Hand-over after visiting a university robotics group. They want twenty small humanoid robots a year for a design course. Each robot folds into a hover tank, a raptor and a jet without a piece coming off, and takes off vertically. Student teams build them, fly them in a netted indoor hall and repair them between classes. It carries no payload.

What they need:

- Standing with its arms down, it goes on a shelf with 340 mm of headroom.
- The hall's rule for flying machines is 750 g, ready to fly.
- Lift is at least 1.5 times the finished weight, so that a beginner's sinking robot can be caught. A flight hovers for 45 seconds or more.
- Under power it stands on a table that slopes 5 degrees. Someone may pose it by hand on the table, but in the air it changes shape by itself.
- Students stand close during setup, so no blade tip may be open to the side. One pull by hand must cut the power to every drive.
- Supply is fixed: 15.2 V four-cell lithium packs, charged through XT60 connectors. They have the chargers. Pack capacity is ours to choose.
- Joint drives will wear out or be stripped. A student must be able to change one with screwdrivers.
- Dry indoor use at normal room temperature.

Bought parts and materials should stay under 600 euros a robot, assembly not included. They pay from a course budget and won't fund tooling.

We would build it in our own 3D-print workshop. There is no money for moulds, and one fitter puts the sets together at one bench, so odd one-off joints will hurt us. The group also wants to print its own spares later.

They care more about the changes of shape and a safe short hop than about long flights or fast walking.

# The design

**What stays still while the rest folds**

Four shapes and a take-off pull against each other: every joint adds weight that the fans must lift. I count the motions first: one at the waist, three in each arm, two in each wing, one that swings both legs back, and three in each leg. That is 18 servos. At 13.4 to 14 g each they weigh 245 g, and with four fan motors (47 g) and the battery (84 g) I have 376 g before any structure. My estimate for the whole robot is 840 g, of which prints are 320 g. That is over the hall's 750 g, so I size every load for the real weight, 8.2 N.

The pelvis keeps one attitude in all four shapes, so battery and wings go there. Wings at the shoulders are the alternative. Folded up beside the head they would reach 382 mm (shoulder 259, wing and duct 123), above the 340 mm shelf. They would also travel 89 mm forward with the chest when the waist folds, away from the battery.

Torso and back pack are the long sides of a parallelogram, 72 mm between pivots, so one servo folds the waist and the chest stays level. Two servos in series would do the same with one more drive to carry. At full fold the torso lies 74 degrees forward. Chest and arms, about 1.8 N at 69 mm, plus the torso's share, need 0.14 N m; the servo is rated for 0.17. The pack's toes then land on the pelvis. A pin on the pack also pushes the head 24 mm forward, and a cam lets the fins down, so neither needs a drive.

**Lift from two small ducts**

Open propellers fail the blade-tip rule, so all fans run in ducts. Each wing carries a 56.5 mm bore with two 55 mm propellers turning opposite ways. At full throttle a motor gives 0.032 N m at 49,500 rpm, or 166 W. If 52 % of that reaches the air, a duct lifts about 7.1 N, and the pair 14.2 N, 1.7 times the weight. One such fan per duct has half the power; lift goes with power to the two-thirds, which leaves 8.9 N, hardly more than the weight. One larger fan would use its power better, but its spin resists every tilt like a gyroscope and its duct sits further out on the wing. Two opposed rotors cancel that.

The lower ring's wall runs up through the 6 mm between the two rings. Left open, that gap would let a fingertip in 2 mm above the lower blades. The same ring serves left and right, so it has a notch on each side of the bracket for the upper motor's lead; the spare one, 5 x 4 mm, is too small for a fingertip. The screwdriver's two windows to the tilt horn lie under the bracket and the outer strip.

The tilt axis passes through the middle of the fans' axis, so thrust puts no torque on the tilt servo. It does bend the joint: with a full battery, 7.3 N net at 37 mm is 0.27 N m. A 17 x 23 x 4 mm ball bearing takes this, and an aluminium horn slides in a slot and passes torque only. A fork with an idler behind the servo would run into the fold servo's cradle.

The fold servo is the tight one. With the ducts tilted 20 degrees it needs 0.13 N m in hover and 0.24 at full throttle, against 0.17 rated and 0.34 at stall. For full forward thrust on the table, a tooth on the wing meets a block on its frame and takes 47 N (0.69 N m at 14.75 mm). The feet carry no fans, though their tubes stay to join frame and shells. No need calls for thrust from there, and the pair would add some 16 g with controllers, screws and leads, and two more open ducts beside the students.

**Legs without ankle servos**

Thigh and shin are parallelograms too, so the sole stays parallel to the hip. Ankle servos would add 27 g. A servo must hold half the weight times 27 mm times the sine of its angle: 0.064 N m at the standing 35 degrees and 0.106 at the 72-degree limit. That is only 4 % under the 0.11 rating, on an estimated weight: if the finished robot weighs over 870 g, the limit must come down. Links of 30 mm would need 0.118, over the rating. Bent knees set the soles 22 to 23 mm behind their straight-leg place, under the weight, for the sloping table. Hip roll holds 0.043 N m on two feet. The leg swing lifts about 208 g at some 65 mm, 0.13 N m, and only in the air; stops carry it at both ends. An arm's 0.64 N acts within half its 194 mm reach, so its servos see 0.06 N m at most.

**One joint, sixteen times**

The fitter and the 600 euros both ask for repetition. All servos share one hobby outline, 22.8 x 12.2 x 28.5 mm; waist, leg swing, wing folds and duct tilts get a stronger kind. Smart bus servos would simplify the wiring, but eighteen would take too much of the budget. A printed cradle locates the case and one screw holds its far tab. The next link is a fork: one arm grips the spline in a split clamp, the other turns on a brass sleeve. Stall torque of 0.34 N m puts 142 N on the spline's teeth, or 3 MPa over the 3.1 mm beyond the socket's lead-in. To change a servo, the cap, centre screw and idler screw come out (at the waist and the knees the parallelogram's pivots too), the link slips off, and one tab screw frees the case. The two duct tilts are the exceptions.

Forty-eight printed shapes at twenty robots a year rule out moulds. Most are filament prints in ABS, about a sixth lighter than PLA. The duct rings carry hot motors, so those four pieces are sintered PA12. Most forks lie on their sides, so that their arms bend along the layers. Pivot eyes are drilled to 3.1 mm for 3 mm sleeves, which are longer than the eye, so a screw can be tight while the joint turns. In the prints, screws form their own threads in 1.6 mm pilots, except at the skid, which comes off for the battery and has brass inserts.

**Wiring and build**

In hover the fans draw about 360 W, or 26 A at 13.8 V. The four-way speed controller sits in a vented box behind the pelvis, with the XT60 plug between its fins. A 6 V, 15 A regulator feeds the servos, which take 14.4 A if all stall. Their leads run outside the links in loops, most of them through the pack, to one board in the chest, with a keyed socket for each. The side motors' leads pass through three eyes on bracket and wing, with slack for tilt and fold.

Assembly starts at the pelvis: leg yoke, controller box, pack, torso and chest. Wings, legs and arms are built as groups; wings and arms are clamped on, legs are screwed to the yoke. Box lid and chest lid close over the wiring, and the head follows; battery, skid and plug come last. The tilt bearings are bedded in epoxy while screwed in place, so they set on the servo's own axis.

**Against the brief**

- Four shapes, nothing removed: provided by the joints; each change is to be tested. The legs swing back only in hover, so on the table tank and jet are posed by hand.
- Shelf, 340 mm: met, 300 mm to the fin tips.
- Mass, 750 g: missed, about 840 g. Everything but the prints is about 520 g, so thinner prints won't close the gap. Before it flies there 90 g must go, plus whatever the grilles and lead plugs add: the arms' swing and elbow servos are 54 g, and the rest has to be found in prints and battery. Would the group give up those motions, which fold the arms in raptor and jet, or can the hall grant an exception?
- Lift, 1.5 times: to be tested; estimated at 1.7 before grilles, which will lower it.
- Hover, 45 s: to be tested. Sixty seconds use 0.43 of 0.85 Ah.
- Slope, 5 degrees: to be tested; estimated at 6.
- Blade tips: missed. Every propeller lies inside its ring and the gap between the rings is closed, though the side ducts are open above and below. On the standing robot they hang on edge, inlets outward. Both ducts need finger-proof grilles at both ends; lift has to be measured with them on. Their bars have to be worked out first. The upper blades turn 1.3 mm inside the inlet's rim at their highest point, which asks for narrow gaps, yet 1.5 times the weight is 12.4 N, so the grilles may take no more than 13 % of the 14.2 N. They must also clear the arms and legs in every fold.
- One pull: met by the XT60 plug. There are no brakes, so the robot then sags.
- Supply, 15.2 V: met.
- Servo change by screwdriver: missed. Screws alone hold each servo, but its lead is spliced to length and crimped, so a new one also takes a soldering iron and a crimping tool. Each lead needs a keyed plug near its servo, and spares must arrive with their half crimped on; this adds a few grams. The lead openings at leg swing and duct tilts must grow to let it through. Which plug it is, and where it lies free in each loop through every motion, has to be worked out first.
- Indoor use: met, with no seals.
- 600 euros: not costed; the full parts list has to be priced before release. Hobby servos in one outline, prints without tooling and only four sintered pieces serve it.
- Own spares: 46 of the 48 shapes need only a filament printer that handles ABS. The two duct rings need a sintering machine. Has the group access to one, or should we supply spare rings?

Weak spots remain. Full throttle draws 70 to 76 A through a 60 A plug, so I limit it to 5 seconds a flight. The plug bears 60 A for a minute; those 5 seconds and a minute's hover give it a third of that heat. The fold servo is over its rating whenever full throttle meets a 20-degree tilt. That stays open: the flight program must cut the tilt to 12 degrees (0.15 N m) at full throttle. The horn's 0.1 mm of play gives 0.9 degrees of slack in the tilt. On one foot a thigh needs 0.13 N m, above its rating, so this robot stands and hops; it isn't a walker.

I haven't yet drawn the grilles, lead plugs, wider lead openings or weight cuts in the model below. The grilles hold up any run with propellers fitted, the weight any flight in the hall, and the plugs the hand-over.

design.py (build123d, millimetres) builds the pieces and their assembly, and ends with product, the parts list, where each made piece names the folder of its shop programs. Its other words: bodies: what moves as one, the first standing still; joins: how the copies of a body hold; joints: a tree, each at 0 in the pose drawn; stops: copies that meet at the end of a range; loops: pins that close a linkage; followers: pushed along until they touch; cables: drawn only; order: each copy with the way it comes from, and how far; show: about six seconds of the product at work; yearly: how many are made in a year; spec: the ratings, loads, sizes and flows of such a product; drives: what moves each axis; tools: tool points with their payload; balances: it walks, flies, swims or balances. Part 1 of 3:

FILE: design.py
"""Transforming VTOL robot: humanoid, hover tank, raptor and jet. Printed links on 18 micro servos, four ducted fans."""

import math
from collections import defaultdict
from functools import cache

from build123d import *


X, Y, Z = Vector(1, 0, 0), Vector(0, 1, 0), Vector(0, 0, 1)
CUT, KEEP = Mode.SUBTRACT, Mode.INTERSECT
HERE = Location()
FAR = 200  # past every face of a piece


def seat(origin, z, x=None):
    """A place: z is a servo's output, or the way that a screw's head faces."""
    return Plane(origin=origin, z_dir=z, x_dir=x or (Y if abs(z.X) > 0.9 else X - z * z.X)).location


def both(half):
    return (-half, half)


def sin(angle):
    return math.sin(math.radians(angle))


def cos(angle):
    return math.cos(math.radians(angle))


# ---- Screws and fits
PILOT, CLEAR, HEAD_ROOM, LEAD_IN = 1.6, 2.2, 4.4, 0.3  # for 2 mm thread-forming screws, each 4 mm or more in its pilot
PLAY = 0.3  # between faces that move past each other
# Every pivot turns on a brass spacer sleeve, which its screw clamps tight; the sleeve is longer than the eye
SLEEVE_D, SLEEVE_BORE, EYE_BORE, END_FLOAT = 3, 2.1, 3.1, 0.1
SLEEVES = IDLER_SLEEVE, ROD_SLEEVE, LUG_SLEEVE, FIN_SLEEVE, LONG_SLEEVE = 2, 3, 3.5, 4.5, 5.5
BREAK = 0.8  # radius of outside corners

# ---- Micro servo, MG90S outline: z along the output from the case's bottom, x toward the far tab
CASE_X, CASE_HALF, CASE_TOP, GEAR_TOP = (-6, 16.8), 6.1, 22.5, 28.5
GEAR_D, LOBE_D, LOBE_X, CASE_SEAM = 11.8, 5.6, 6.4, 4.5
TAB_X, TAB_Z, TAB_HOLES = (-10.7, 21.5), (17.6, 20), (-8.6, 19.4)
SPLINE_D, SPLINE_Z, SPLINE_THREAD, SPLINE_DEPTH = 4.8, (26, 32.4), 2.5, 5
LEAD_Z, LEAD_HALF, LEAD_GROOVE = 3, 1.7, -8.6  # where the lead leaves the near end, and its groove in a closed pocket

# ---- The joint that all servos share
SERVO_FIT, CRADLE_HALF, CRADLE_FLOOR, CRADLE_LIP, CRADLE_END = 0.15, 7.7, 4.4, 4, 23
POCKET_HALF, POCKET_START, POCKET_TOP, BOX_SKIN = 4.6, 3.5, 10, 1.6  # under and beyond the servo
HORN_Z, IDLER_Z, ARM_HALF = (29, 34), (-7.2, -4.7), 7
CLAMP_SLIT, CLAMP_PITCH, CLAMP_Z = 0.4, 8.4, 31.5
TAB_SCREW = seat((TAB_HOLES[1], 0, TAB_Z[1]), Z)
TAB_WASHER = (5, 2.2, 0.3)  # ISO 7089 M2, on the upper arms
IDLER_SCREW = seat((0, 0, -CRADLE_FLOOR - IDLER_SLEEVE), -Z)
IDLER_SINK = IDLER_SCREW.position.Z + END_FLOAT - IDLER_Z[0]
CENTRE_SCREW = seat((0, 0, HORN_Z[1]), Z)
CLAMP_SCREWS = [seat((ARM_HALF, y, CLAMP_Z), X) for y in both(CLAMP_PITCH / 2)]  # the cap lies toward +x

# ---- Pelvis: origin on the waist pivot. Outlines across x are (y, z) or (y, z, corner radius).
PELVIS_HALF, PELVIS_BOTTOM, PELVIS_TOP = 17.4, -46.6, 20.8
HIP_STOP_Y, HIP_STOP_Z = 38, (-33.6, -27)  # the yoke's bar lies on this face and takes the raptor's 0.3 N m off the hip servo
PELVIS_BACK = 36.2
PELVIS_SIDE = [(-13.5, -20, 0.8), (9, PELVIS_BOTTOM), (PELVIS_BACK, PELVIS_BOTTOM), (PELVIS_BACK, -35.4), *((HIP_STOP_Y, z) for z in HIP_STOP_Z), (48, -23.7), (48, -9), (PELVIS_BACK, -6),
               (PELVIS_BACK, 11), (42, 15.5), (50.5, 15.5), (50.5, PELVIS_TOP), (25, PELVIS_TOP), (21.5, 15.5), (8.8, 6), (7.5, 0), (2, -10)]
CROTCH_FRONT = [(-PELVIS_HALF, FAR), (-PELVIS_HALF, -20), (-16, PELVIS_BOTTOM), (16, PELVIS_BOTTOM), (PELVIS_HALF, -20), (PELVIS_HALF, FAR)]
WAIST_LUG_HALF, WAIST_LUG = 7.2, [(-11.5, -19), (-5, 5, 4), (7, 9), (14, 8), (2, -14)]
RIB_GAP_HALF, RIB_GAP = 4, [(-13.5, -20), (-13.5, 6), (-4, 6), (-3, -3), (2, -10)]
TORSO_LENGTH, LEAN = 72, 16
PACK_PIVOT, PACK_LUG_HALF = (17.7, 22.6), 10
PACK_REST = 5  # from the pivot to the lug's front, where the pack's toes land at 90 degrees and take the chest's weight off the waist servo
PACK_LUG_FRAME = Pos(0, *PACK_PIVOT) * Rot(-LEAN, 0, 0)
PACK_LUG = [(-PACK_REST, -20), (-PACK_REST, 4.5, 4), (4, 5.5, 4), (9, -1), (7, -16), (-2, -24)]
BATTERY, BAY_Y, BAY_FLOOR, BAY_WALL = (28, 24, 60), 22.5, -55.6, 1.2  # four-cell 850 mAh pack
BAY = (both(BATTERY[0] / 2 + PLAY), (BAY_Y - BATTERY[1] / 2 - PLAY, BAY_Y + BATTERY[1] / 2 + PLAY), (BAY_FLOOR, BAY_FLOOR + BATTERY[2] + 0.4))
BAY_ROOM = [(-11.4, -20.3), (BAY[1][0], -45.4), (BAY[1][0], 0), (3.4, -11.2)]  # the pelvis is hollow in front of the battery
BAY_RELIEF_HALF, BAY_RELIEF = 15.8, [BAY_ROOM[0], (-2.6, -30), (33, -30), (33, 2), (13, 2), (3.4, -11.2)]  # and beside it
BAY_TAPER_Y, BAY_TAPER = (11, 33), [(-15.6, -30), (15.6, -30), (BAY[0][1], PELVIS_BOTTOM), (BAY[0][0], PELVIS_BOTTOM)]  # down to the bay's mouth
THERMISTOR, THERMISTOR_Z = (4, 0.5, 8), -2  # a film on the bay's rear wall
LEAD_SHAFT_HALF, LEAD_SHAFT = 11, [(18, 4), (BAY[1][1], 4), (PELVIS_BACK, 5.4), (55, 5.4), (55, 30), (25, 30), (25, 19.5), (18, 10)]  # open above and behind for the battery's plug
HIP_AXIS, HIP_SERVO_X, HIP_RISE = (48, -16), -11.2, 18  # the servo points backward, and the yoke's bar lies under its cradle in tank and jet
HIP_SEAT = seat((HIP_SERVO_X, *HIP_AXIS), X, Vector(0, cos(HIP_RISE), sin(HIP_RISE)))
# The lugs of waist, pack and hip idler are hollow from the bay, short of their pilots: the span in x and the outline of each room
LUG_ROOMS = [(both(WAIST_LUG_HALF - BOX_SKIN), [(3.4, -11.2), (2.8, -8), (2.8, 6), (7, 7.4), (12, 7.4), (12, -11.2)]),
             (both(PACK_LUG_HALF - BOX_SKIN), [(BAY[1][0], 0), (BAY[1][0], 8.4), (13.5, 19.8), (23, 19.8), (16.4, 10.6), (16.4, 0)]),
             ((BOX_SKIN - PELVIS_HALF, HIP_SERVO_X - BOX_SKIN), [(BAY_Y, -20), (45, -20), (45, -10), (BAY_Y, -5)])]
SKID_FLANGE, SKID_HALF, SKID_BOTTOM = 2.4, BAY[0][1] + BAY_WALL, BAY_FLOOR - 1.4
SKID_BASE = [(9, PELVIS_BOTTOM), (PELVIS_BACK, PELVIS_BOTTOM), (PELVIS_BACK, SKID_BOTTOM), (4.7, SKID_BOTTOM)]
PRONG_X, PRONG = (12.2, SKID_HALF), [(9, PELVIS_BOTTOM), (22, PELVIS_BOTTOM), (1, -77, 3.5), (-9, -77, 3.5)]
INSERT_D, INSERT_LONG, INSERT_BOSS, SKID_THREAD = 3.5, 4, 7, 2.5  # brass heat-set inserts M2.5
SKID_INSERTS = [seat((x, 39, PELVIS_BOTTOM), -Z) for x in both(11)]
SKID_SCREWS = [p * Pos(0, 0, SKID_FLANGE) for p in SKID_INSERTS]

# ---- Rear box, for the speed controllers
BOX_Y, BOX_TOP, BOX_WALL, BOX_FLOOR = (39, 68), 36.4, 1.2, 2
BOX_FIN_X, BOX_FIN = (9, 11), [(BOX_Y[1], PELVIS_TOP), (80, 25, 2), (80, 31, 2), (BOX_Y[1], 33)]
BOX_SCREWS = [seat((x, 47.7, PELVIS_TOP + BOX_FLOOR), Z) for x in both(13.4)]
BOX_LID_SCREWS = [seat((s * PELVIS_HALF, y, BOX_TOP - 3), X * s) for s in (1, -1) for y in (44, 63)]
ESC, ESC_HOLES, ESC_POST, ESC_PARTS = (29, 25, 1.6), 20, 2.2, (15, 23, 1.2)  # four-way board, 20 x 20 holes
ESC_SEAT = Pos(0, sum(BOX_Y) / 2, PELVIS_TOP + BOX_FLOOR + ESC_POST)
ESC_TOP = ESC_SEAT.position.Z + ESC[2] + ESC_PARTS[2]
ESC_SCREWS = [ESC_SEAT * Pos(s * ESC_HOLES / 2, s * ESC_HOLES / 2, ESC[2]) for s in (1, -1)]
FUSE, FUSE_Y = (2.7, 6.1, 2.7), 50
XT60, XT60_MATED, XT60_GRIP, XT60_PITCH = (16, 8, 16), 7, 10, 7.2  # Amass XT60; its mouth faces backward between the fins
XT60_SEAT = seat((0, BOX_FIN[1][0], BOX_TOP - XT60[1] / 2 - 0.2), Y)
BOX_WINDOW, FRONT_WINDOW_HALF = ((47.5, 59.5), (ESC_TOP, BOX_TOP)), 6  # open above, so that the leads are laid in
MOTOR_GRIP, FEED_GRIP, TONGUE_Y = 2.4, 1.7, 51.6  # tongues on the lid clamp the soldered leads on the windows' sills
BOX_VENT, BOX_VENT_Y = (14, 2), (51, 55, 59)  # in floor and lid

# ---- Torso and pack: the long sides of the waist parallelogram
CHEST_PIVOT = (TORSO_LENGTH * sin(LEAN), TORSO_LENGTH * cos(LEAN))
TORSO_HALF, FORK_HALF, FORK_TOP = 15, 10.6, 22.5
TORSO_SIDE = [(-4, -5, 3.5), (-14, 20), (-2, 60), (2, 76, 2), (16, 79), (27.3, 75, 4), (27.3, 66), (22, 47), (9, 45), (4, 18), (5.5, -5, 3.5)]
TORSO_FRONT = [(-FORK_HALF, -10), (FORK_HALF, -10), (FORK_HALF, 20), (TORSO_HALF, 42), (TORSO_HALF, 90), (-TORSO_HALF, 90), (-TORSO_HALF, 42), (-FORK_HALF, 20)]
# The torso is hollow from behind: half width, span in y and height of its belly's two ends, then the span in x and the outline of each room above
TORSO_INSIDE, BELLY_FRONT, BELLY_TOP = TORSO_HALF - BOX_SKIN, -5.8, 42.5
TORSO_BELLY = [(9, (-11.8, 12), FORK_TOP), (13, (BELLY_FRONT, 12), BELLY_TOP)]
TORSO_ROOMS = [(both(TORSO_INSIDE), [(BELLY_FRONT, BELLY_TOP), (-3.1, 51.5), (6, 48.8), (6, BELLY_TOP)]),
               ((-TORSO_INSIDE, 3), [(BELLY_FRONT, BELLY_TOP), (-0.4, 60.5), (3.2, 74.8), (13.6, 77), (15, 74), (6, BELLY_TOP)])]
TORSO_HOLES = [(12, 52.5), (4.5, 52.5)]
WAIST_SEAT = seat((-13, *CHEST_PIVOT), X, Vector(0, -sin(LEAN), -cos(LEAN)))
WAIST_SCREWS = [seat((s * (WAIST_LUG_HALF + LUG_SLEEVE), 0, 0), X * s) for s in (1, -1)]
# The pack: origin on its lower pivot, z toward its upper pivot
PACK_HALF, PACK_Y, PACK_Z, PACK_WALL = 15.5, (-2, 12.5), (17, 77), 1
PACK_LINK_X = (10.9, PACK_LUG_HALF + ROD_SLEEVE - END_FLOAT)
PACK_LINK = [(4.5, -4.5, 4), (5, 23.5), (-1.5, 23.5), (-4, 17), (-12.8, 15.5, 2.5), (-12.8, 9, 2.5), (-4, -4.5, 4)]
PACK_TOE = [(-10, PACK_REST), (-12.5, 9.5, 2), (-12.5, 15, 2), (-3, 16.5), (-1.5, 23.5), (5, 23.5), (5, 16), (-5, PACK_REST)]
PACK_LINK_HOLES = [(-9.5, 12.4), (1.8, 20)]
PACK_VENTS, VENT, VENT_PITCH, VENT_COUNT = 50, (21, 2.2), 4.6, 4
PACK_ROOM = ((7.6, PACK_HALF - PACK_WALL), (5.2, PACK_Y[1] - PACK_WALL), (60, PACK_Z[1] - BOX_SKIN))  # behind each upper pivot
PACK_BAR, PACK_BAR_D = (10, 12), 5
HEAD_STROKE = 24
PUSH_PIN = Vector(0, HEAD_STROKE / 2, HEAD_STROKE / 2)  # from the pack's upper pivot, upright
PUSH_EAR_X, PUSH_EAR_R, PUSH_SINK, TONGUE_HALF = (2.3, 6.4), 3.2, 0.8, 2
REGULATOR, REGULATOR_Z = (25, 6.5, 34), 46

# ---- Chest: origin on its pivot on the torso
CHEST_HALF, CHEST_Y, CHEST_Z, CHEST_PLATE, CHEST_WALL = 28.7, (-36.7, -0.2), (17.6, 39.2), 2, 1.2
WALL_Z = (CHEST_Z[0] + CHEST_PLATE, CHEST_Z[1] - CHEST_PLATE)
CHEST_POSTS, POST_D = [(x, y) for x in both(26) for y in (-34, -2.9)], 5
LID_SCREWS = [seat((x, y, CHEST_Z[1]), Z) for x, y in CHEST_POSTS]
FLOOR_SCREWS = [seat((x, y, CHEST_Z[0]), -Z) for x, y in CHEST_POSTS]
CHEST_HORN = seat((WAIST_SEAT.position.X, 0, 0), X, -Y)
CHEST_ARM = [(-ARM_HALF, -ARM_HALF, 3), (ARM_HALF, -ARM_HALF, 3), (ARM_HALF, WALL_Z[0]), (-16, WALL_Z[0]), (-16, CHEST_Z[0]), (-ARM_HALF, 9)]
REAR_LUG_X, REAR_LUG_END, REAR_LUG_TOP = (PACK_HALF + PLAY, 25), 22.5, 33
LUG_POCKET, PLATE_POCKET = ((1, 8), (21, 31.6)), (both(20), (-34.5, -15), 0.8)  # inside the rear lugs and the lid
SIDE_HOLE, SIDE_WINDOW = (-21.5, 25), ((-25, -19.5), (31.5, 35))
CHEST_SEAM, LID_HOLES = (26.6, 27.2), [(x, y) for x in both(22.5) for y in (-25.5, -10.5)]
FLOOR_SLOT, REAR_SLOT = ((22.4, 27), (-31, -22)), (both(15.5), (23, 34))  # for the leads
TIE_X, TIE_Y, TIE_Z, TIE_THICK = (7.7, 14.7), (0.4, 2.9), (29.3, WALL_Z[1]), 0.9  # a cable tie holds the board's soldered supply on a tab
BOARD, BOARD_THICK, BOARD_CORNER, BOARD_LEDGE = (53, 32), 1.6, 1, 1.6
BOARD_NOTCH, BOARD_ENDS = 3.6, (-11.6, 3.6)  # the corners make way for the posts, and in front for the arms' leads
BOARD_HOLES = [(x, 0) for x in both(23.5)]
BOARD_SEAT = seat((0, sum(CHEST_Y) / 2, WALL_Z[0] + BOARD_LEDGE), Z, -X)  # the sockets face up, and are plugged before the lid goes on
# Sockets on the board: twelve servo leads come from the pack and the torso, three from each arm
REAR_SOCKETS = [(x, y) for y in (-13.2, -8.8) for x in (-17, -10.2, -3.4, 3.4, 10.2, 17)]
ARM_SOCKETS = [(19.2, y) for y in (13.2, 8.9, 4.6)]
POWER_PADS, POWER_PITCH, POWER_HOLE = (-10.2, -3.5), 6, 2.15
ESC_SOCKET, ANTENNA_SOCKET, PLUG_HIGH = (4, -4.4), (-10, 3.5), 5.7
BOARD_SCREWS = [BOARD_SEAT * Pos(x, y, BOARD_THICK) for x, y in BOARD_HOLES]

# ---- Head, drawn back, in the chest's frame. Outlines across y are (x, z).
FACE_Y, EYE_D, EYE_Z = (-25, -17), 4.6, 47.5
FACE = [(-3, 41), (3, 41), (12, 50, BREAK), (5, 57, BREAK), (-5, 57, BREAK), (-12, 50, BREAK)]
RUNNER_HALF, RUNNER_Z, RUNNER_END, RUNNER_RIB = 7.4, (CHEST_Z[1] + 0.1, 40.9), 25.2, (5.3, 43.5)
GIB_HALF, GIB_RIB_HALF, GIB_Y, GIB_TOP = 5, 2.5, (-13, -2), 44.2
GIB_GRIP, GIB_BOSS = 3.6, 3  # its screws go in between the raised fins, into a boss under the lid
GIB_SCREWS = [seat((0, y, CHEST_Z[1] + GIB_GRIP), Z) for y in (-10, -5.4)]
NECK = [(-3, RUNNER_Z[1]), (3, RUNNER_Z[1]), (RUNNER_HALF, 45.5), (RUNNER_HALF, 46.5), (-RUNNER_HALF, 46.5), (-RUNNER_HALF, 45.5)]
TONGUE_Z, TONGUE_WIDE, PUSH_SLOT = (31, 43.5), 7.6, 2.4
FIN_PIVOT, FIN_LIFT = seat((8, -21, 46), X - Z, Y), 24  # x back along the fin, y out of its face
FIN_SECTION = [(0.3, 57), (5, 57, BREAK), (21, 41), (18.7, 41), (4.3, 55.4), (0.3, 55.4)]
FIN_SIDE = [(-14.8, 58), (24.5, 58), (19.5, 40), (-14.8, 40)]
FIN_BOSS = [(4.1, 41), (21, 41), (12.2, 49.8), (4.1, 41.7)]
FIN_CHEEK = [(12.2, 49.8), (21, 41), (18.7, 41), (11.1, 48.6)]
FIN_POCKET = [(7.5, 42.4), (17.2, 42.4), (12.3, 47.2)]
FIN_SCREW = FIN_PIVOT * Pos(0, 0, FIN_SLEEVE)
NOSE, NOSE_D, NOSE_SPAN, RAMP_SPAN = (17, 1.5), 3, (-7.5, -2), (-8.5, -3.5)  # the cam that lifts the fins

# ---- Left arm. Shoulder link: origin on the roll axis.
SHOULDER = (41.2, 0, 28.4)
ROLL_SEAT = seat((0, 12, 0), Y, X)
ROLL_HORN = Pos(SHOULDER) * ROLL_SEAT
FORK_WEB, FORK_TAB_Y = (REAR_LUG_X[1], 28), (6, REAR_LUG_END)
FORK_SCREWS = [seat((19.5, y, SHOULDER[2] + ARM_HALF), Z) for y in (10.7, 18.5)]
ARM_SEAT = seat((-1, 16.4, -26), X, -Z)
ARM_HORN = ARM_SEAT * Rot(0, 0, 90)
SHOULDER_BASE, SHOULDER_HOLES = (-19, -16), [(16, z) for z in both(4.5)]
UPPER_ARM, UPPER_ARM_HOLES = 45, (12, 33)
ELBOW_SEAT = seat((UPPER_ARM, 0, 0), Z, -X)
ELBOW_HORN, ELBOW_BASE = Rot(0, 0, 90), (15, 18)
BLADE_Z, BLADE_RECESS, BLADE_TIP = (8.5, 11.5), 2.2, 123
BLADE = [(ELBOW_BASE[1], ARM_HALF), (24, ARM_HALF), (128, -38.3, 1.2), (20, -38.3, 0.5), (19.5, -8), (ELBOW_BASE[1], -ARM_HALF)]
BLADE_HOLLOW = [(32, -3.5), (94, -31.5), (30, -31.5)]
BLADE_ROOT = [(ELBOW_BASE[1], 4.5), (23.5, 4.5), (30, BLADE_Z[0]), (ELBOW_BASE[1], BLADE_Z[0])]
BLADE_SCREWS = [seat((ELBOW_BASE[0], y, 8), -X) for y in both(3.6)]

# ---- Left wing: origin on the fold axis, level with the waist pivot
WING_ROOT, WING_WEB = (38.4, 28, 0), 3.6
FOLD_SEAT = seat((0, 0, 22), -Z, X)
FOLD_HORN = Pos(WING_ROOT) * seat(FOLD_SEAT.position, -Z, -Y)
FRAME_SCREWS = [seat((PELVIS_HALF + WING_WEB, y, z), X) for y, z in ((31.5, 7.2), (24.5, 15.5), (32, 15.5))]
STRAP_Z = (6, 12.5)
# A tooth on the wing meets a block on its frame at the forward end of the sweep, and takes the thrust off the fold servo
TOOTH_X, TOOTH_CLEAR = (-16.5, -13), 0.5  # where the two bear; from there the tooth widens into the cradle's round end
FOLD_STOP = [(PELVIS_HALF + WING_WEB - WING_ROOT[0], y) for y in both(ARM_HALF)] + [(TOOTH_X[1], 2), (TOOTH_X[1], -ARM_HALF)]
FOLD_TOOTH = [(TOOTH_X[0], -ARM_HALF), (TOOTH_X[0], -10, BREAK), (TOOTH_X[1], -12, 2), (2, -ARM_HALF), (-6, 3), (TOOTH_X[1] + TOOTH_CLEAR, -ARM_HALF, TOOTH_CLEAR)]
WING_EYE, UNDER_EYE, EYE_WALL = ((9, 18), (CRADLE_HALF, 11.5)), ((35.6, 38), (-1.2, 5.3), (-4.1, -0.7)), 1.4  # guides for the leads
TILT_SEAT = seat((20.4, 13, 7), X, Y)
PANEL_X, PANEL_Y, PANEL_Z, PANEL_WALL, PANEL_SEAT_Y = (0, 35), (-20, -11), (-11, 29.5), 1, -10.8  # the inner screw's point stops short of the fold servo
PANEL_FACE, PANEL_GRIP = 1.4, 2
PANEL_TOP = [(0, -20), (35, -20), (35, -7), (12, -7), (9, -11), (0, -11)]
PANEL_LUGS = [((-6.5, 1), (6.5, 15)), ((34, 41.5), (4, 26))]
PANEL_SCREWS = [seat((x, PANEL_SEAT_Y - PANEL_GRIP, z), -Y) for x, z in ((-3.3, 10.5), (38.3, 9), (38.3, 22.5))]
PANEL_SLOTS, SLOT_WIDE = [(10, -1, 16), (16, 6, 33), (21, 14, 27), (26.5, 21.5, 14)], 2.6  # x, z, length

# ---- Side duct: origin where the tilt axis meets the fans' axis
DUCT_X, DUCT_BORE, DUCT_WALL, LIP_D, LIP_HIGH = 89, 56.5, 1, 64, 3
BELL_MOUTH = 2.9  # radius of the inlet
UPPER_RING, LOWER_RING = (3, 26), (-31, -3)
# The lower ring's wall closes the gap to the upper one, but for a screwdriver's windows and, for either side, a notch for the upper motor's lead
GAP_TOP, GAP_WINDOW, GAP_NOTCH, GAP_NOTCH_ANGLE, GAP_NOTCH_Z = UPPER_RING[0] - PLAY, 7, 5, 28, -1
BOSS_R, STRIP_WIDE, STRIP_THICK, STRIP_Z = 32.4, 7, 2, (-30, 23)
STRIP_HOLES, BRACKET_HOLES, STRIP_ANGLES = (20, 6, -12, -26), (21, 16.5, -16.5, -21), (-80, 0, 80)
TILT_HORN = seat((TILT_SEAT.position.X - DUCT_X, 0, 0), X, -Y)
BRACKET_X = -BOSS_R - STRIP_THICK
BRACKET_Z, BRACKET_HALF = [x - TILT_HORN.position.X for x in (BRACKET_X, -BOSS_R)], 24
STRIP_SCREWS = [seat((BOSS_R + STRIP_THICK, 0, z), X) for z in STRIP_HOLES]
BRACKET_SCREWS = [seat((BRACKET_X, 0, z), -X) for z in BRACKET_HOLES]
# The bracket's journal runs in a 6703 ball bearing, whose collar stands on the wing body; the servo only turns it
BEARING_BORE, BEARING_D, BEARING_WIDE, BEARING_LAND, GLUE_PLAY = 17, 23, 4, 0.8, 0.2  # a shoulder touches only its own ring's land
BEARING_TOP = BRACKET_Z[0] - 2 * PLAY
BEARING_Z = (BEARING_TOP - BEARING_WIDE, BEARING_TOP)
COLLAR_D, COLLAR_LEDGE, COLLAR_LIP, COLLAR_RIB, TOWER_FIT = 26.4, 0.4, 1.2, 1.4, 0.1  # its ribs centre it on the servo's gear tower
COLLAR_POST, COLLAR_POST_R, COLLAR_ANGLES, COLLAR_FLANGE = 4.6, 11.8, (60, 105, -105, -60), 2.4  # the front screws clear the fold servo's cradle
COLLAR_SCREWS = [Rot(0, 0, a) * seat((COLLAR_POST_R, 0, TAB_Z[0] - COLLAR_FLANGE), -Z) for a in COLLAR_ANGLES]
FLANGE_REACH, FLANGE_CORNER = [COLLAR_POST_R * max(map(side, COLLAR_ANGLES)) + COLLAR_POST / 2 for side in (cos, sin)], 3.2
HORN_HUB, HORN_ARM, HORN_FIT = 8, (13, 5, 2.4), 0.1  # aluminium horn for the 4.8 mm spline, a sliding key in the journal
RING_TONGUE = (4.7, 1.6)  # it locates each ring in the horn's slot, and shuts the horn in
BRACKET_EYE = ((14.8, 18.4), both(3.2))  # for the two motor leads
HUB_D, HUB_HIGH, HUB_SINK, STRUT, STRUT_ANGLES = 15, 3, 1, (1.6, 4.5), (60, 180, 300)  # streamlined struts
UPPER_HUB, LOWER_HUB = UPPER_RING[0], -26  # undersides
RING_LEAD_D, RING_LEAD_ANGLE, RING_LEAD_Z = 3.2, 20, LOWER_HUB - 1.8  # the lower motor's lead leaves beside the bracket

# ---- Outrunners: four M2 on a 9 mm circle, T-mount propeller. Bell, stator and height of a 1406.
SIDE_MOTOR = (18, 14, 13.5)
MOTOR_BASE, BELL_GAP, BELL_CAP, BELL_THREAD, SHAFT_D, SHAFT_OUT, MOTOR_PCD, T_MOUNT = 2.6, 0.4, 3.7, 3.6, 1.5, 4, 9, 5
MOTOR_SCREWS = [Rot(0, 0, a) * seat((MOTOR_PCD / 2, 0, HUB_SINK - HUB_HIGH), -Z) for a in range(45, 360, 90)]
PROP_D, PROP_HUB = 55, (9.5, 5)
PROP_TWIST = (45, 36, 24)  # blade angles at root, middle and tip; the side fans have 76 mm of pitch
PROP_SCREWS = [seat((x, 0, PROP_HUB[1]), Z) for x in both(T_MOUNT / 2)]  # from the top of the bell

# ---- Left leg, straight, in the pelvis's frame
HIP_BACK = 90
YOKE_X, YOKE_BAR_Z = (17.8, PELVIS_HALF + LONG_SLEEVE - END_FLOAT), (HIP_STOP_Z[0], -29.6)
# the bar's back lies flat on the hip servo's cradle at HIP_BACK
BAR_BACK = [(HIP_AXIS[0] + ((HIP_AXIS[1] - z) * cos(HIP_BACK - HIP_RISE) - CRADLE_HALF) / sin(HIP_BACK - HIP_RISE), z) for z in YOKE_BAR_Z]
YOKE_BAR = [*((HIP_STOP_Y, z) for z in YOKE_BAR_Z[::-1]), (*BAR_BACK[0], BREAK), BAR_BACK[1]]
YOKE_SIDE = [(13, -12.8, 2), (39, -12.8), (41, -9), (55, -9), (55, -23, 2), (48.4, -23), BAR_BACK[0], YOKE_BAR[1], (30, -23), (13, -23, 2)]
HIP_HORN = seat(HIP_SEAT.position, X, Z)
HIP_IDLER = seat((-PELVIS_HALF - LONG_SLEEVE, *HIP_AXIS), -X)
HIP_ROLL_SEAT = seat((33.6, 44.5, -36), -Y, Z)
HIP_ROLL_HORN = seat(HIP_ROLL_SEAT.position, -Y, X)
CRADLE_FLANGE, FLANGE_THICK = [(13, -12.8, 2), (41, -12.8), (44.5, -20), (48.9, -20), (48.9, -34), (29, -34), (24, -25), (13, -25, 2)], 3.2
CRADLE_SCREWS = [seat((YOKE_X[1] + FLANGE_THICK, y, -16.3), X) for y in (17, 37)]
LEG_LINK, KNEE_PITCH, LEG_Y, THIGH_TOP, LEG_SERVO_X = 27, 34, 61, -28, 31
KNEE_Z = (THIGH_TOP - LEG_LINK, THIGH_TOP - LEG_LINK - KNEE_PITCH)
ANKLE_Z = KNEE_Z[1] - LEG_LINK
KNUCKLE_R, LUG_THICK = 4, 3
KNUCKLE_X = (LEG_SERVO_X - CRADLE_FLOOR, LEG_SERVO_X + TAB_Z[0])
LUG_X = [(KNUCKLE_X[0] - PLAY - LUG_THICK, KNUCKLE_X[0] - PLAY), (KNUCKLE_X[1] + PLAY, KNUCKLE_X[1] + PLAY + LUG_THICK)]
THIGH_SEAT, SHIN_SEAT = seat((LEG_SERVO_X, LEG_Y, KNEE_Z[0]), X, Z), seat((LEG_SERVO_X, LEG_Y, KNEE_Z[1]), X, -Z)
KNEE_HORNS = [seat((LEG_SERVO_X, LEG_Y, z), X, Y) for z in KNEE_Z]
ROD_Y, ROD_TOP, ROD_THICK, ROD_WIDE = 20, -51.7, 2.4, 7
ROD_Z = (ROD_TOP, ROD_TOP - LEG_LINK, ROD_TOP - 2 * LEG_LINK)
UPPER_RODS = (28.5, 52)  # inner faces
LOWER_RODS = tuple(x + ROD_THICK + PLAY for x in UPPER_RODS)
HIP_BASE_X, HIP_BASE_Z = (LOWER_RODS[0], UPPER_RODS[1] - PLAY), (-54.6, -48.8)
KNEE_BAR, KNEE_ARM_X = 3.4, (LOWER_RODS[0] + ROD_THICK + PLAY, UPPER_RODS[1] - PLAY)
KNEE_WINDOW_RIB, KNEE_WINDOW_Y, HIP_POCKET = 5.6, (25, 44), ((33.4, 38.4), (26, 46))

# ---- Left foot: origin on the duct's axis, level with the lower row of screws
FOOT_AT = ((LOWER_RODS[0] + LOWER_RODS[1] + ROD_THICK) / 2, ROD_Y, -139.7)
FOOT_HALF_Y, FOOT_WALL, SHELL_WALL, FOOT_STRIP_HALF, SOLE = 25, 2, 1, 7, -27
FOOT_COLUMN, FOOT_ROWS = 13.7, (0, 21.5)
FOOT_BORE, FOOT_DUCT_WALL, FOOT_RING, FOOT_BOSS = 36.5, 1.2, (-2.4, 30), 4.8
FOOT_ARCH = [(-25, -5), (-25, 41, 1.5), (3, 38), (25, 33, 2), (25, -5), (23, -5), (23, 30.8), (8, 33.6), (-4, 34.6), (-23, 38.4), (-23, -5)]
SHELL_FRONT = [(7.3, 27.5), (15.5, 29, 2), (27.5, 23.5), (25, SOLE), (21, SOLE), (21, -20.5), (7.3, -7.5)]
SHELL_ROOM = [(0, 40), (27.4, 40), (26.6, 23.5), (24.3, SOLE + 3), (21, SOLE + 1.4), (21, SOLE), (0, SOLE)]  # a rim stiffens the sole
SHELL_DIP = [(-22, 32), (-22, 23.5), (-12, 19.5), (12, 19.5), (22, 23.5), (22, 32)]
HEEL_Y, HEEL_Z = (FOOT_HALF_Y + PLAY, 29), (19.7, 30)
FOOT_SCREWS = {x: [seat((x * FOOT_COLUMN, s * FOOT_HALF_Y, z), Y * s) for s in (-1, 1) for z in FOOT_ROWS] for x in (-1, 0, 1)}

HUMANOID = {
    "Left": {"shoulder roll": 26, "arm swing": -5, "elbow": 7, "wing fold": 79, "duct tilt": 90, "thigh": 35, "shin": 14},
    "Right": {"shoulder roll": 24, "arm swing": -15, "elbow": -17, "wing fold": 88, "duct tilt": 90, "thigh": 33, "shin": 18}}
RANGES = {"shoulder roll": (0, 100), "arm swing": (-40, 128), "elbow": (-90, 90), "wing fold": (-25, 90), "duct tilt": (-60, 110),
          "hip roll": (-8, 30), "thigh": (0, 72), "shin": (-70, 20), "waist": (0, 90), "hip swing": (0, HIP_BACK)}
FOLDED_ARMS = {"shoulder roll": 90, "arm swing": 128, "elbow": 38}
LEGS_BACK = {"hip roll": 0, "thigh": 60, "shin": -69}  # it rests on skid and toes
TANK_HOVER = {**LEGS_BACK, "waist": LEAN, "thigh": 50}  # the torso upright and the knees further back, so that the wings have room to trim the pitch
WAIST_HEIGHT = -(FOOT_AT[2] + SOLE) - LEG_LINK * sum(1 - cos(HUMANOID["Right"][name]) for name in ("thigh", "shin"))


# ======== Features

def block(x, y, z, at=HERE, mode=Mode.ADD):
    with Locations(at * Pos(sum(x) / 2, sum(y) / 2, sum(z) / 2)):
        Box(abs(x[1] - x[0]), abs(y[1] - y[0]), abs(z[1] - z[0]), mode=mode)


def across(axis, start, at):
    """The sketch plane across an axis, at start along it."""
    return Plane(at * {"x": Plane.YZ.offset(start), "y": Plane.XZ.offset(-start), "z": Plane.XY.offset(start)}[axis].location)


def prism(axis, outline, span, at=HERE, mode=Mode.ADD):
    """An outline of (u, v) or (u, v, corner radius), extruded along an axis."""
    plane = across(axis, max(span) if axis == "y" else min(span), at)
    with BuildSketch(plane) as sketch:
        with BuildLine():
            Polyline(*[p[:2] for p in outline], close=True)
        make_face()
        for u, v, radius in (p for p in outline if len(p) == 3):
            fillet(sketch.vertices().sort_by_distance((u, v, 0))[0], radius)
    extrude(sketch.sketch, amount=abs(span[1] - span[0]), dir=plane.z_dir, mode=mode)


def rounded(u, v, radius=BREAK):
    return [(u[0], v[0], radius), (u[1], v[0], radius), (u[1], v[1], radius), (u[0], v[1], radius)]


def rod(axis, centre, d, span, at=HERE, mode=Mode.ADD):
    with Locations(across(axis, sum(span) / 2, at).location * Pos(*centre)):
        Cylinder(d / 2, abs(span[1] - span[0]), mode=mode)


def holes(places, d, start, end):
    """Holes down from each place, between two depths."""
    with Locations(*[p * Pos(0, 0, -(start + end) / 2) for p in places]):
        Cylinder(d / 2, end - start, mode=CUT)


def clearance(screws, grip):
    holes(screws, CLEAR, 0, grip)


def eyes(screws, sleeve):
    """Bores that turn on the sleeves of pivot screws."""
    holes(screws, EYE_BORE, 0, sleeve)


def pilots(screws, grip, length):
    """Pilot holes with a lead-in, for screws that pass through grip first."""
    holes(screws, PILOT, grip, length + 0.8)
    with Locations(*[p * Pos(0, 0, -grip - LEAD_IN / 2) for p in screws]):
        Cone(PILOT / 2, PILOT / 2 + LEAD_IN, LEAD_IN, mode=CUT)


def servo_pocket(at, near=-FAR / 10):
    """Room for a servo, open at its lead's end, with the pilot for its tab screw."""
    half = CASE_HALF + SERVO_FIT
    end, top = CASE_X[1] + SERVO_FIT, TAB_Z[0]
    prism("y", [(near, 0), (end, 0), (end, top - LEAD_IN), (end + LEAD_IN, top), (near, top)], both(half), at, CUT)
    pilots([at * TAB_SCREW], TAB_Z[1] - TAB_Z[0], 8)


def lead_groove(at):
    """In the near wall of a closed pocket: the servo's lead slides down it."""
    block((LEAD_GROOVE, CASE_X[0]), both(LEAD_HALF), (LEAD_Z - LEAD_HALF, TAB_Z[0]), at, CUT)


def idler_pilot(at):
    pilots([at * IDLER_SCREW], IDLER_SLEEVE, 6)


def idler_hole(at):
    """Turns on the sleeve of the idler screw, whose head lies in a spot face."""
    rod("z", (0, 0), EYE_BORE, IDLER_Z, at, CUT)
    rod("z", (0, 0), HEAD_ROOM, (IDLER_Z[0], IDLER_Z[0] + IDLER_SINK), at, CUT)


def cradle(at, end=CRADLE_END):
    """Floor, two lips with a lead-in, and the post that carries a servo's far tab."""
    half, lip, mouth = CRADLE_HALF, CRADLE_LIP, CASE_HALF + SERVO_FIT + LEAD_IN
    prism("z", [(-half, -half, half - 0.2), (end, -half), (end, half), (-half, half, half - 0.2)], (-CRADLE_FLOOR, lip), at)
    block((CASE_X[1], end), both(half), (0, TAB_Z[0]), at)
    block((-half, -4), both(half), (0, lip), at, CUT)
    servo_pocket(at, -half)
    prism("x", [(-mouth, lip), (mouth, lip), (mouth - LEAD_IN, lip - LEAD_IN), (LEAD_IN - mouth, lip - LEAD_IN)], (-half, CASE_X[1]), at, CUT)
    idler_pilot(at)


def cradle_pocket(at, end=CRADLE_END - BOX_SKIN):
    """Hollows a cradle's floor and post, behind the servo."""
    block((POCKET_START, end), both(POCKET_HALF), (BOX_SKIN - CRADLE_FLOOR, POCKET_TOP), at, CUT)


def wide_pocket(at, end=CRADLE_END - BOX_SKIN, floor=BOX_SKIN - CRADLE_FLOOR):
    """The same from lip to lip, under a roof that narrows to a short bridge"""
    half = CASE_HALF + SERVO_FIT
    side = [(half, floor), (half, POCKET_TOP - half + POCKET_HALF), (POCKET_HALF, POCKET_TOP)]
    prism("x", [(s * y, z) for s in (1, -1) for y, z in side[::s]], (POCKET_START, end), at, CUT)


def spline_socket(at):
    """For the 4.8 mm servo spline and its M2.5 centre screw."""
    rod("z", (0, 0), SPLINE_D, (HORN_Z[0], SPLINE_Z[1]), at, CUT)
    rod("z", (0, 0), SPLINE_THREAD + 0.3, HORN_Z, at, CUT)
    with Locations(at * Pos(0, 0, HORN_Z[0] + LEAD_IN / 2)):
        Cone(SPLINE_D / 2 + LEAD_IN, SPLINE_D / 2, LEAD_IN, mode=CUT)


def clamp_seat(at):
    """The fixed half of a split clamp: the cap's notch, half the socket and two pilots."""
    block((-CLAMP_SLIT / 2, ARM_HALF + 1), both(ARM_HALF + 0.2), HORN_Z, at, CUT)
    spline_socket(at)
    pilots([at * p for p in CLAMP_SCREWS], ARM_HALF + CLAMP_SLIT / 2, 2 * ARM_HALF)


def idler_arm(at, reach):
    """The thin arm of a U, from its round end to x = reach."""
    way = math.copysign(ARM_HALF, reach)
    prism("z", [(-way, -ARM_HALF, 5), (reach, -ARM_HALF), (reach, ARM_HALF), (-way, ARM_HALF, 5)], IDLER_Z, at)
    idler_hole(at)


def u_bracket(at, base):
    """A U round a servo: its base lies between two values of x."""
    outer, inner = max(base, key=abs), min(base, key=abs)
    end = -math.copysign(ARM_HALF, outer)
    prism("y", [(outer, IDLER_Z[0], BREAK), (outer, HORN_Z[1], BREAK), (end, HORN_Z[1], BREAK), (end, HORN_Z[0]), (inner, HORN_Z[0]), (inner, IDLER_Z[0])], both(ARM_HALF), at)
    idler_arm(at, inner)


def fan_spider(z, bore, motor):
    """Hub and three struts for a motor that stands on z + HUB_HIGH."""
    rod("z", (0, 0), HUB_D, (z, z + HUB_HIGH))
    for angle in STRUT_ANGLES:
        with BuildSketch(across("x", HUB_D / 2 - 1, Rot(0, 0, angle) * Pos(0, 0, z + STRUT[1] / 2))) as section:
            Polygon((-STRUT[0] / 4, -STRUT[1] / 2), (STRUT[0] / 4, -STRUT[1] / 2), (STRUT[0] / 2, STRUT[1] / 2), (-STRUT[0] / 2, STRUT[1] / 2), align=None)
            fillet(section.vertices().group_by(Axis.Y)[-1], STRUT[0] * 0.4)
        extrude(section.sketch, amount=(bore - HUB_D) / 2 + 1.5)
    rod("z", (0, 0), max(motor[0], HUB_D) + 1, (z + HUB_HIGH, z + STRUT[1]), mode=CUT)
    screws = [Pos(0, 0, z + HUB_HIGH) * p for p in MOTOR_SCREWS]
    clearance(screws, HUB_HIGH)
    holes(screws, HEAD_ROOM - 0.2, -HUB_SINK, 0)


def mirrored(left):
    with BuildPart() as piece:
        add(left)
        mirror(about=Plane.YZ, mode=Mode.REPLACE)
    return piece.part


def pivot_pair(faces, sleeve, y, z):
    """Two pivot screws whose sleeves stand on the faces at these x."""
    return [seat((x + s * sleeve, y, z), X * s) for x, s in zip(faces, (-1, 1))]


def lug_screws(z):
    """The two pivot screws of a leg link's knuckle."""
    return pivot_pair(KNUCKLE_X, LUG_SLEEVE, LEG_Y, z)


ANKLE_X = (KNEE_ARM_X[0], LOWER_RODS[1] - PLAY)
ROD_SCREWS = [pivot_pair(faces, sleeve, ROD_Y, z) for faces, sleeve, z in zip((HIP_BASE_X, KNEE_ARM_X, ANKLE_X), (ROD_SLEEVE, LONG_SLEEVE, ROD_SLEEVE), ROD_Z)]
PACK_LOW_SCREWS = pivot_pair(both(PACK_LUG_HALF), ROD_SLEEVE, *PACK_PIVOT)
PACK_TOP_SCREWS = pivot_pair(both(PACK_HALF), LUG_SLEEVE, 0, TORSO_LENGTH)
CHEST_EYES = pivot_pair(both(PACK_HALF), LUG_SLEEVE, *PACK_PIVOT)
PACK_LINK_SCREWS = [seat((s * PACK_LINK_X[1], y, z), X * s) for s in (1, -1) for y, z in PACK_LINK_HOLES]
PUSH_AT = (Rot(LEAN, 0, 0) * Pos(PUSH_PIN)).position + Z * TORSO_LENGTH
PUSH_SCREW = seat((PUSH_EAR_X[1] - PUSH_SINK, PUSH_AT.Y, PUSH_AT.Z), X)

# ======== Body

@cache
def make_pelvis():
    with BuildPart() as piece:
        prism("x", PELVIS_SIDE, both(PELVIS_HALF))
        rod("x", HIP_AXIS, 2 * CRADLE_HALF - 0.2, (-PELVIS_HALF, 0))
        prism("y", CROTCH_FRONT, both(FAR), mode=KEEP)
        prism("x", WAIST_LUG, both(WAIST_LUG_HALF))
        prism("x", RIB_GAP, both(RIB_GAP_HALF), mode=CUT)
        prism("x", PACK_LUG, both(PACK_LUG_HALF), PACK_LUG_FRAME)
        for at in SKID_INSERTS:
            prism("z", rounded(both(INSERT_BOSS / 2), both(INSERT_BOSS / 2)), (-INSERT_BOSS, 0), at)
        holes(SKID_INSERTS, INSERT_D, 0, INSERT_LONG + 1.5)
        # battery bay, open below
        block(*BAY, mode=CUT)
        prism("x", BAY_ROOM, BAY[0], mode=CUT)
        prism("x", BAY_RELIEF, both(BAY_RELIEF_HALF), mode=CUT)
        prism("y", BAY_TAPER, BAY_TAPER_Y, mode=CUT)
        for span, outline in LUG_ROOMS:
            prism("x", outline, span, mode=CUT)
        block(both(THERMISTOR[0] / 2 + PLAY), (BAY[1][1], BAY[1][1] + PLAY), (THERMISTOR_Z - THERMISTOR[2] / 2, BAY[2][1]), mode=CUT)
        prism("x", LEAD_SHAFT, both(LEAD_SHAFT_HALF), mode=CUT)
        # cradle of the hip servo, with a window for its lead
        block((-CRADLE_HALF, CRADLE_END), both(CRADLE_HALF), (-BOX_SKIN, TAB_Z[0]), HIP_SEAT)
        servo_pocket(HIP_SEAT, CASE_X[0] - SERVO_FIT)
        prism("z", rounded((TAB_X[0] - SERVO_FIT, FAR), both(CASE_HALF + SERVO_FIT)), (TAB_Z[0], FAR), HIP_SEAT, CUT)
        block((HIP_SERVO_X + TAB_Z[0], FAR), (PELVIS_BACK, FAR), (HIP_STOP_Z[1], 0), mode=CUT)
        wide_pocket(HIP_SEAT, floor=0)
        lead_groove(HIP_SEAT)
        block((LEAD_GROOVE, CASE_X[0] + 1), (0, FAR / 12), (LEAD_Z - LEAD_HALF, LEAD_Z + LEAD_HALF), HIP_SEAT, CUT)
        pilots([HIP_IDLER], LONG_SLEEVE, 10)
        pilots(WAIST_SCREWS, LUG_SLEEVE, 8)
        pilots(PACK_LOW_SCREWS, ROD_SLEEVE, 8)
        pilots(FRAME_SCREWS + [seat((-p.position.X, p.position.Y, p.position.Z), -X) for p in FRAME_SCREWS], WING_WEB, 8)
        pilots(BOX_SCREWS, BOX_FLOOR, 6)
    return piece.part


@cache
def make_skid():
    with BuildPart() as piece:
        block(both(SKID_HALF), (BAY[1][1], SKID_INSERTS[0].position.Y + INSERT_BOSS / 2), (PELVIS_BOTTOM - SKID_FLANGE, PELVIS_BOTTOM))
        prism("x", SKID_BASE, both(SKID_HALF))
        for s in (1, -1):
            prism("x", PRONG, [s * x for x in PRONG_X])
        block(*BAY, mode=CUT)  # takes the battery's lower end
        holes(SKID_SCREWS, SKID_THREAD + 0.3, 0, SKID_FLANGE)
    return piece.part


def box_vents(z):
    for y in BOX_VENT_Y:
        block(both(BOX_VENT[0] / 2), both(BOX_VENT[1] / 2), z, Pos(0, y, 0), CUT)


@cache
def make_rear_box():
    inner_y = (BOX_Y[0] + BOX_WALL, BOX_Y[1] - BOX_WALL)
    with BuildPart() as piece:
        prism("z", rounded(both(PELVIS_HALF), BOX_Y), (PELVIS_TOP, BOX_TOP))
        block(both(PELVIS_HALF - BOX_WALL), inner_y, (PELVIS_TOP + BOX_FLOOR, BOX_TOP), mode=CUT)
        for s in (1, -1):
            prism("x", BOX_FIN, [s * x for x in BOX_FIN_X])
            block((s * 12, s * FAR), *BOX_WINDOW, mode=CUT)
        for screw in ESC_SCREWS:
            rod("z", (0, 0), 4.6, (-ESC[2] - ESC_POST, -ESC[2]), screw)
        pilots(ESC_SCREWS, ESC[2], 6)
        block(both(FRONT_WINDOW_HALF), (BOX_Y[0], inner_y[0]), BOX_WINDOW[1], mode=CUT)  # leads to the pack
        # the battery's socket drops into a notch and lies on a shelf between the fins
        socket_z = XT60_SEAT.position.Z - XT60[1] / 2
        block(both(BOX_FIN_X[0]), (BOX_Y[1], BOX_FIN[1][0] - 2), (socket_z - BOX_WALL, socket_z))
        block(both(XT60[0] / 2 + 0.1), (inner_y[1], BOX_Y[1]), (socket_z, BOX_TOP), mode=CUT)
        box_vents((PELVIS_TOP, PELVIS_TOP + BOX_FLOOR))
        clearance(BOX_SCREWS, BOX_FLOOR)
        clearance(BOX_LID_SCREWS, BOX_WALL)
    return piece.part


@cache
def make_box_lid():
    inner = PELVIS_HALF - BOX_WALL - 0.1
    with BuildPart() as piece:
        prism("z", rounded(both(PELVIS_HALF), BOX_Y), (BOX_TOP, BOX_TOP + BOX_WALL))
        for screw in BOX_LID_SCREWS:
            s, y = math.copysign(1, screw.position.X), screw.position.Y
            block((s * inner, s * (inner - 5.8)), (y - 2.5, y + 2.5), (BOX_TOP - 5.5, BOX_TOP))
        for s in (1, -1):
            block((s * (PELVIS_HALF - BOX_WALL - 0.6), s * PELVIS_HALF), (TONGUE_Y, BOX_WINDOW[0][1] - PLAY), (ESC_TOP + MOTOR_GRIP, BOX_TOP))
        block(both(FRONT_WINDOW_HALF - PLAY), (BOX_Y[0], BOX_Y[0] + BOX_WALL + 0.6), (ESC_TOP + FEED_GRIP, BOX_TOP))
        box_vents((BOX_TOP, BOX_TOP + BOX_WALL))
        pilots(BOX_LID_SCREWS, BOX_WALL + 0.1, 6)
    return piece.part


@cache
def make_torso():
    with BuildPart() as piece:
        prism("x", TORSO_SIDE, both(TORSO_HALF))
        prism("y", TORSO_FRONT, both(FAR), mode=KEEP)
        rod("z", (0, 0), 12, (-CRADLE_FLOOR, 0), WAIST_SEAT)
        block(both(WAIST_LUG_HALF + PLAY), both(FAR), (-FAR, FORK_TOP), mode=CUT)
        for half, (front, back), z in TORSO_BELLY:
            with BuildSketch(Plane.XY.offset(z)):
                with Locations((0, (front + back) / 2)):
                    RectangleRounded(2 * half, back - front, BOX_SKIN)
        loft(mode=CUT)
        for span, outline in TORSO_ROOMS:
            prism("x", outline, span, mode=CUT)
        block((-FAR, TAB_X[1] + 0.5), both(FAR), (TAB_Z[0], FAR), WAIST_SEAT, CUT)
        block((TAB_X[1], TAB_X[1] + 4), (2.5, FAR), (TAB_Z[0], FAR), WAIST_SEAT, CUT)
        block((-FAR, -1), (0, FAR), (0, FAR), WAIST_SEAT, CUT)
        servo_pocket(WAIST_SEAT)
        wide_pocket(WAIST_SEAT, TAB_HOLES[1], floor=0)
        idler_pilot(WAIST_SEAT)
        eyes(WAIST_SCREWS, LUG_SLEEVE)
        holes([seat((-TORSO_HALF, y, z), -X) for y, z in TORSO_HOLES], PILOT, 0, 1)
    return piece.part


@cache
def make_pack():
    inner = PACK_HALF - PACK_WALL
    with BuildPart() as piece:
        prism("x", [(PACK_Y[0], PACK_Z[0]), (PACK_Y[1], PACK_Z[0], BREAK), (PACK_Y[1], PACK_Z[1], 2), (PACK_Y[0] - 2, PACK_Z[1], 3), (PACK_Y[0] - 2, 66), (PACK_Y[0], 63)], both(PACK_HALF))
        block(both(inner), (-FAR, PACK_Y[1] - PACK_WALL), (PACK_Z[0] + 8, 67.5), mode=CUT)
        for s in (1, -1):
            block((s * PACK_LINK_X[0], s * FAR), (-FAR, 5.2), (0, 23.7), mode=CUT)
            prism("x", [(PACK_BAR[0] - 3, PACK_Z[0] + 1), (PACK_BAR[0] - 3, PACK_BAR[1] - 3, 2), (PACK_Y[1], PACK_BAR[1] - 3, 2), (PACK_Y[1], PACK_Z[0] + 1)], (s * 8.5, s * PACK_LINK_X[0]))
            ear = [s * x for x in PUSH_EAR_X]
            prism("x", [(0, PACK_Z[1] - 1), (PUSH_AT.Y - PUSH_EAR_R + 0.3, PUSH_AT.Z + 1), (PUSH_AT.Y + PUSH_EAR_R - 0.1, PUSH_AT.Z), (PACK_Y[1], 70)], ear)
            rod("x", (PUSH_AT.Y, PUSH_AT.Z), 2 * PUSH_EAR_R, ear)
            prism("x", PACK_TOE, (s * 6.5, s * PACK_LINK_X[0]))
            block([s * x for x in PACK_ROOM[0]], *PACK_ROOM[1:], mode=CUT)
        rod("x", PACK_BAR, PACK_BAR_D, both(8.5))
        block(both(6.5), (-FAR, 8.7), (PACK_Z[0], PACK_Z[0] + 9), mode=CUT)  # way in for the leads
        block(both(9.5), (-FAR, 4), (60, FAR), mode=CUT)  # way out
        block(both(PUSH_EAR_X[0]), both(FAR), (69.5, FAR), mode=CUT)  # room for the head's tongue
        for k in range(VENT_COUNT):
            block(both(VENT[0] / 2), (PACK_Y[1] - PACK_WALL, PACK_Y[1]), (0, VENT[1]), Pos(0, 0, PACK_VENTS + k * VENT_PITCH), CUT)
        pilots(PACK_TOP_SCREWS, LUG_SLEEVE, 8)
        pilots(PACK_LINK_SCREWS, PACK_LINK_X[1] - PACK_LINK_X[0], 6.5)
        clearance([PUSH_SCREW], PUSH_EAR_X[1])
        holes([PUSH_SCREW], HEAD_ROOM, -PUSH_SINK, 0)
        pilots([PUSH_SCREW], sum(PUSH_EAR_X) - PUSH_SINK, 12)
    return piece.part


@cache
def make_pack_link():
    with BuildPart() as piece:
        prism("x", PACK_LINK, (0, PACK_LINK_X[1] - PACK_LINK_X[0]))
        rod("x", (0, 0), EYE_BORE, both(FAR), mode=CUT)
        for centre in PACK_LINK_HOLES:
            rod("x", centre, CLEAR, both(FAR), mode=CUT)
    return piece.part


@cache
def make_chest_floor():
    with BuildPart() as piece:
        prism("z", rounded(both(CHEST_HALF), CHEST_Y, 1.2), (CHEST_Z[0], WALL_Z[0]))
        for span in (HORN_Z, IDLER_Z):
            prism("x", CHEST_ARM, [CHEST_HORN.position.X + z for z in span])
        clamp_seat(CHEST_HORN)
        idler_hole(CHEST_HORN)
        for s in (1, -1):
            prism("z", rounded(sorted(s * x for x in FLOOR_SLOT[0]), FLOOR_SLOT[1], 1.5), CHEST_Z, mode=CUT)
        for screw in BOARD_SCREWS:
            rod("z", (0, 0), POST_D, (-8.4, CHEST_Z[0] - screw.position.Z), screw)
        pilots(BOARD_SCREWS, BOARD_THICK + BOARD_LEDGE, 8)
        clearance(FLOOR_SCREWS, CHEST_PLATE)
    return piece.part


@cache
def make_chest_wall():
    with BuildPart() as piece:
        prism("z", rounded(both(CHEST_HALF), CHEST_Y, 1.2), WALL_Z)
        block(both(CHEST_HALF - CHEST_WALL), (CHEST_Y[0] + CHEST_WALL, CHEST_Y[1] - CHEST_WALL), WALL_Z, mode=CUT)
        for centre in CHEST_POSTS:
            rod("z", centre, POST_D, WALL_Z)
        for s in (1, -1):
            prism("x", [(CHEST_Y[1], WALL_Z[0]), (10, WALL_Z[0]), (13, 18), (REAR_LUG_END, 18, 3), (REAR_LUG_END, REAR_LUG_TOP), (CHEST_Y[1], REAR_LUG_TOP)], [s * x for x in REAR_LUG_X])
            block((0, s * (REAR_LUG_X[1] - CHEST_WALL)), *LUG_POCKET, mode=CUT)
            pilots([Pos((s - 1) * p.position.X, 0, 0) * p for p in FORK_SCREWS], SHOULDER[2] + ARM_HALF - REAR_LUG_TOP, 8)
        for x, y in BOARD_HOLES:
            block((x - math.copysign(POST_D / 2, x), math.copysign(CHEST_HALF - CHEST_WALL, x)), (y - POST_D / 2, y + POST_D / 2), (-BOARD_LEDGE, 0), BOARD_SEAT)
        clearance(BOARD_SCREWS, BOARD_THICK + BOARD_LEDGE)
        holes(CHEST_EYES, HEAD_ROOM, -10, END_FLOAT)
        eyes(CHEST_EYES, LUG_SLEEVE)
        block(both(CHEST_HALF), (CHEST_Y[0], CHEST_Y[0] + PLAY), CHEST_SEAM, mode=CUT)
        rod("x", SIDE_HOLE, 4, both(FAR), mode=CUT)
        block(both(FAR), *SIDE_WINDOW, mode=CUT)
        block(REAR_SLOT[0], (CHEST_Y[1] - CHEST_WALL, CHEST_Y[1]), REAR_SLOT[1], mode=CUT)  # leads from the pack
        block(TIE_X, (CHEST_Y[1], TIE_Y[1] + PLAY), (REAR_SLOT[1][1], TIE_Z[1]))
        block((TIE_X[0], TIE_X[1] + TIE_THICK), (TIE_Y[1] + PLAY, TIE_Y[1] + PLAY + CHEST_WALL), (REAR_SLOT[1][1], TIE_Z[1]))
        pilots(LID_SCREWS + FLOOR_SCREWS, CHEST_PLATE, 6)
    return piece.part


@cache
def make_chest_lid():
    with BuildPart() as piece:
        prism("z", rounded(both(CHEST_HALF), CHEST_Y, 1.2), (WALL_Z[1], CHEST_Z[1]))
        chamfer(piece.edges().group_by(Axis.Z)[-1], 0.4)
        block(*PLATE_POCKET[:2], (WALL_Z[1], WALL_Z[1] + PLATE_POCKET[2]), mode=CUT)
        for centre in LID_HOLES:
            rod("z", centre, PILOT, CHEST_Z, mode=CUT)
        for screw in GIB_SCREWS:
            rod("z", (0, screw.position.Y), POST_D, (WALL_Z[1] - GIB_BOSS, WALL_Z[1]))
        pilots(GIB_SCREWS, GIB_GRIP, 8)
        clearance(LID_SCREWS, CHEST_PLATE)
    return piece.part


@cache
def make_controller_board():
    with BuildPart() as piece:
        x, y, (rear, front) = BOARD[0] / 2, BOARD[1] / 2, BOARD_ENDS
        end = [(x - BOARD_NOTCH, -y), (x - BOARD_NOTCH, rear), (x, rear), (x, front), (x - BOARD_NOTCH, front), (x - BOARD_NOTCH, y)]
        prism("z", [(s * u, v, BOARD_CORNER) for s in (1, -1) for u, v in end[::s]], (0, BOARD_THICK))
        for centre in BOARD_HOLES:
            rod("z", centre, CLEAR, (0, BOARD_THICK), mode=CUT)
        for x in both(POWER_PITCH / 2):
            rod("z", (POWER_PADS[0] + x, POWER_PADS[1]), POWER_HOLE, (0, BOARD_THICK), mode=CUT)
    return piece.part
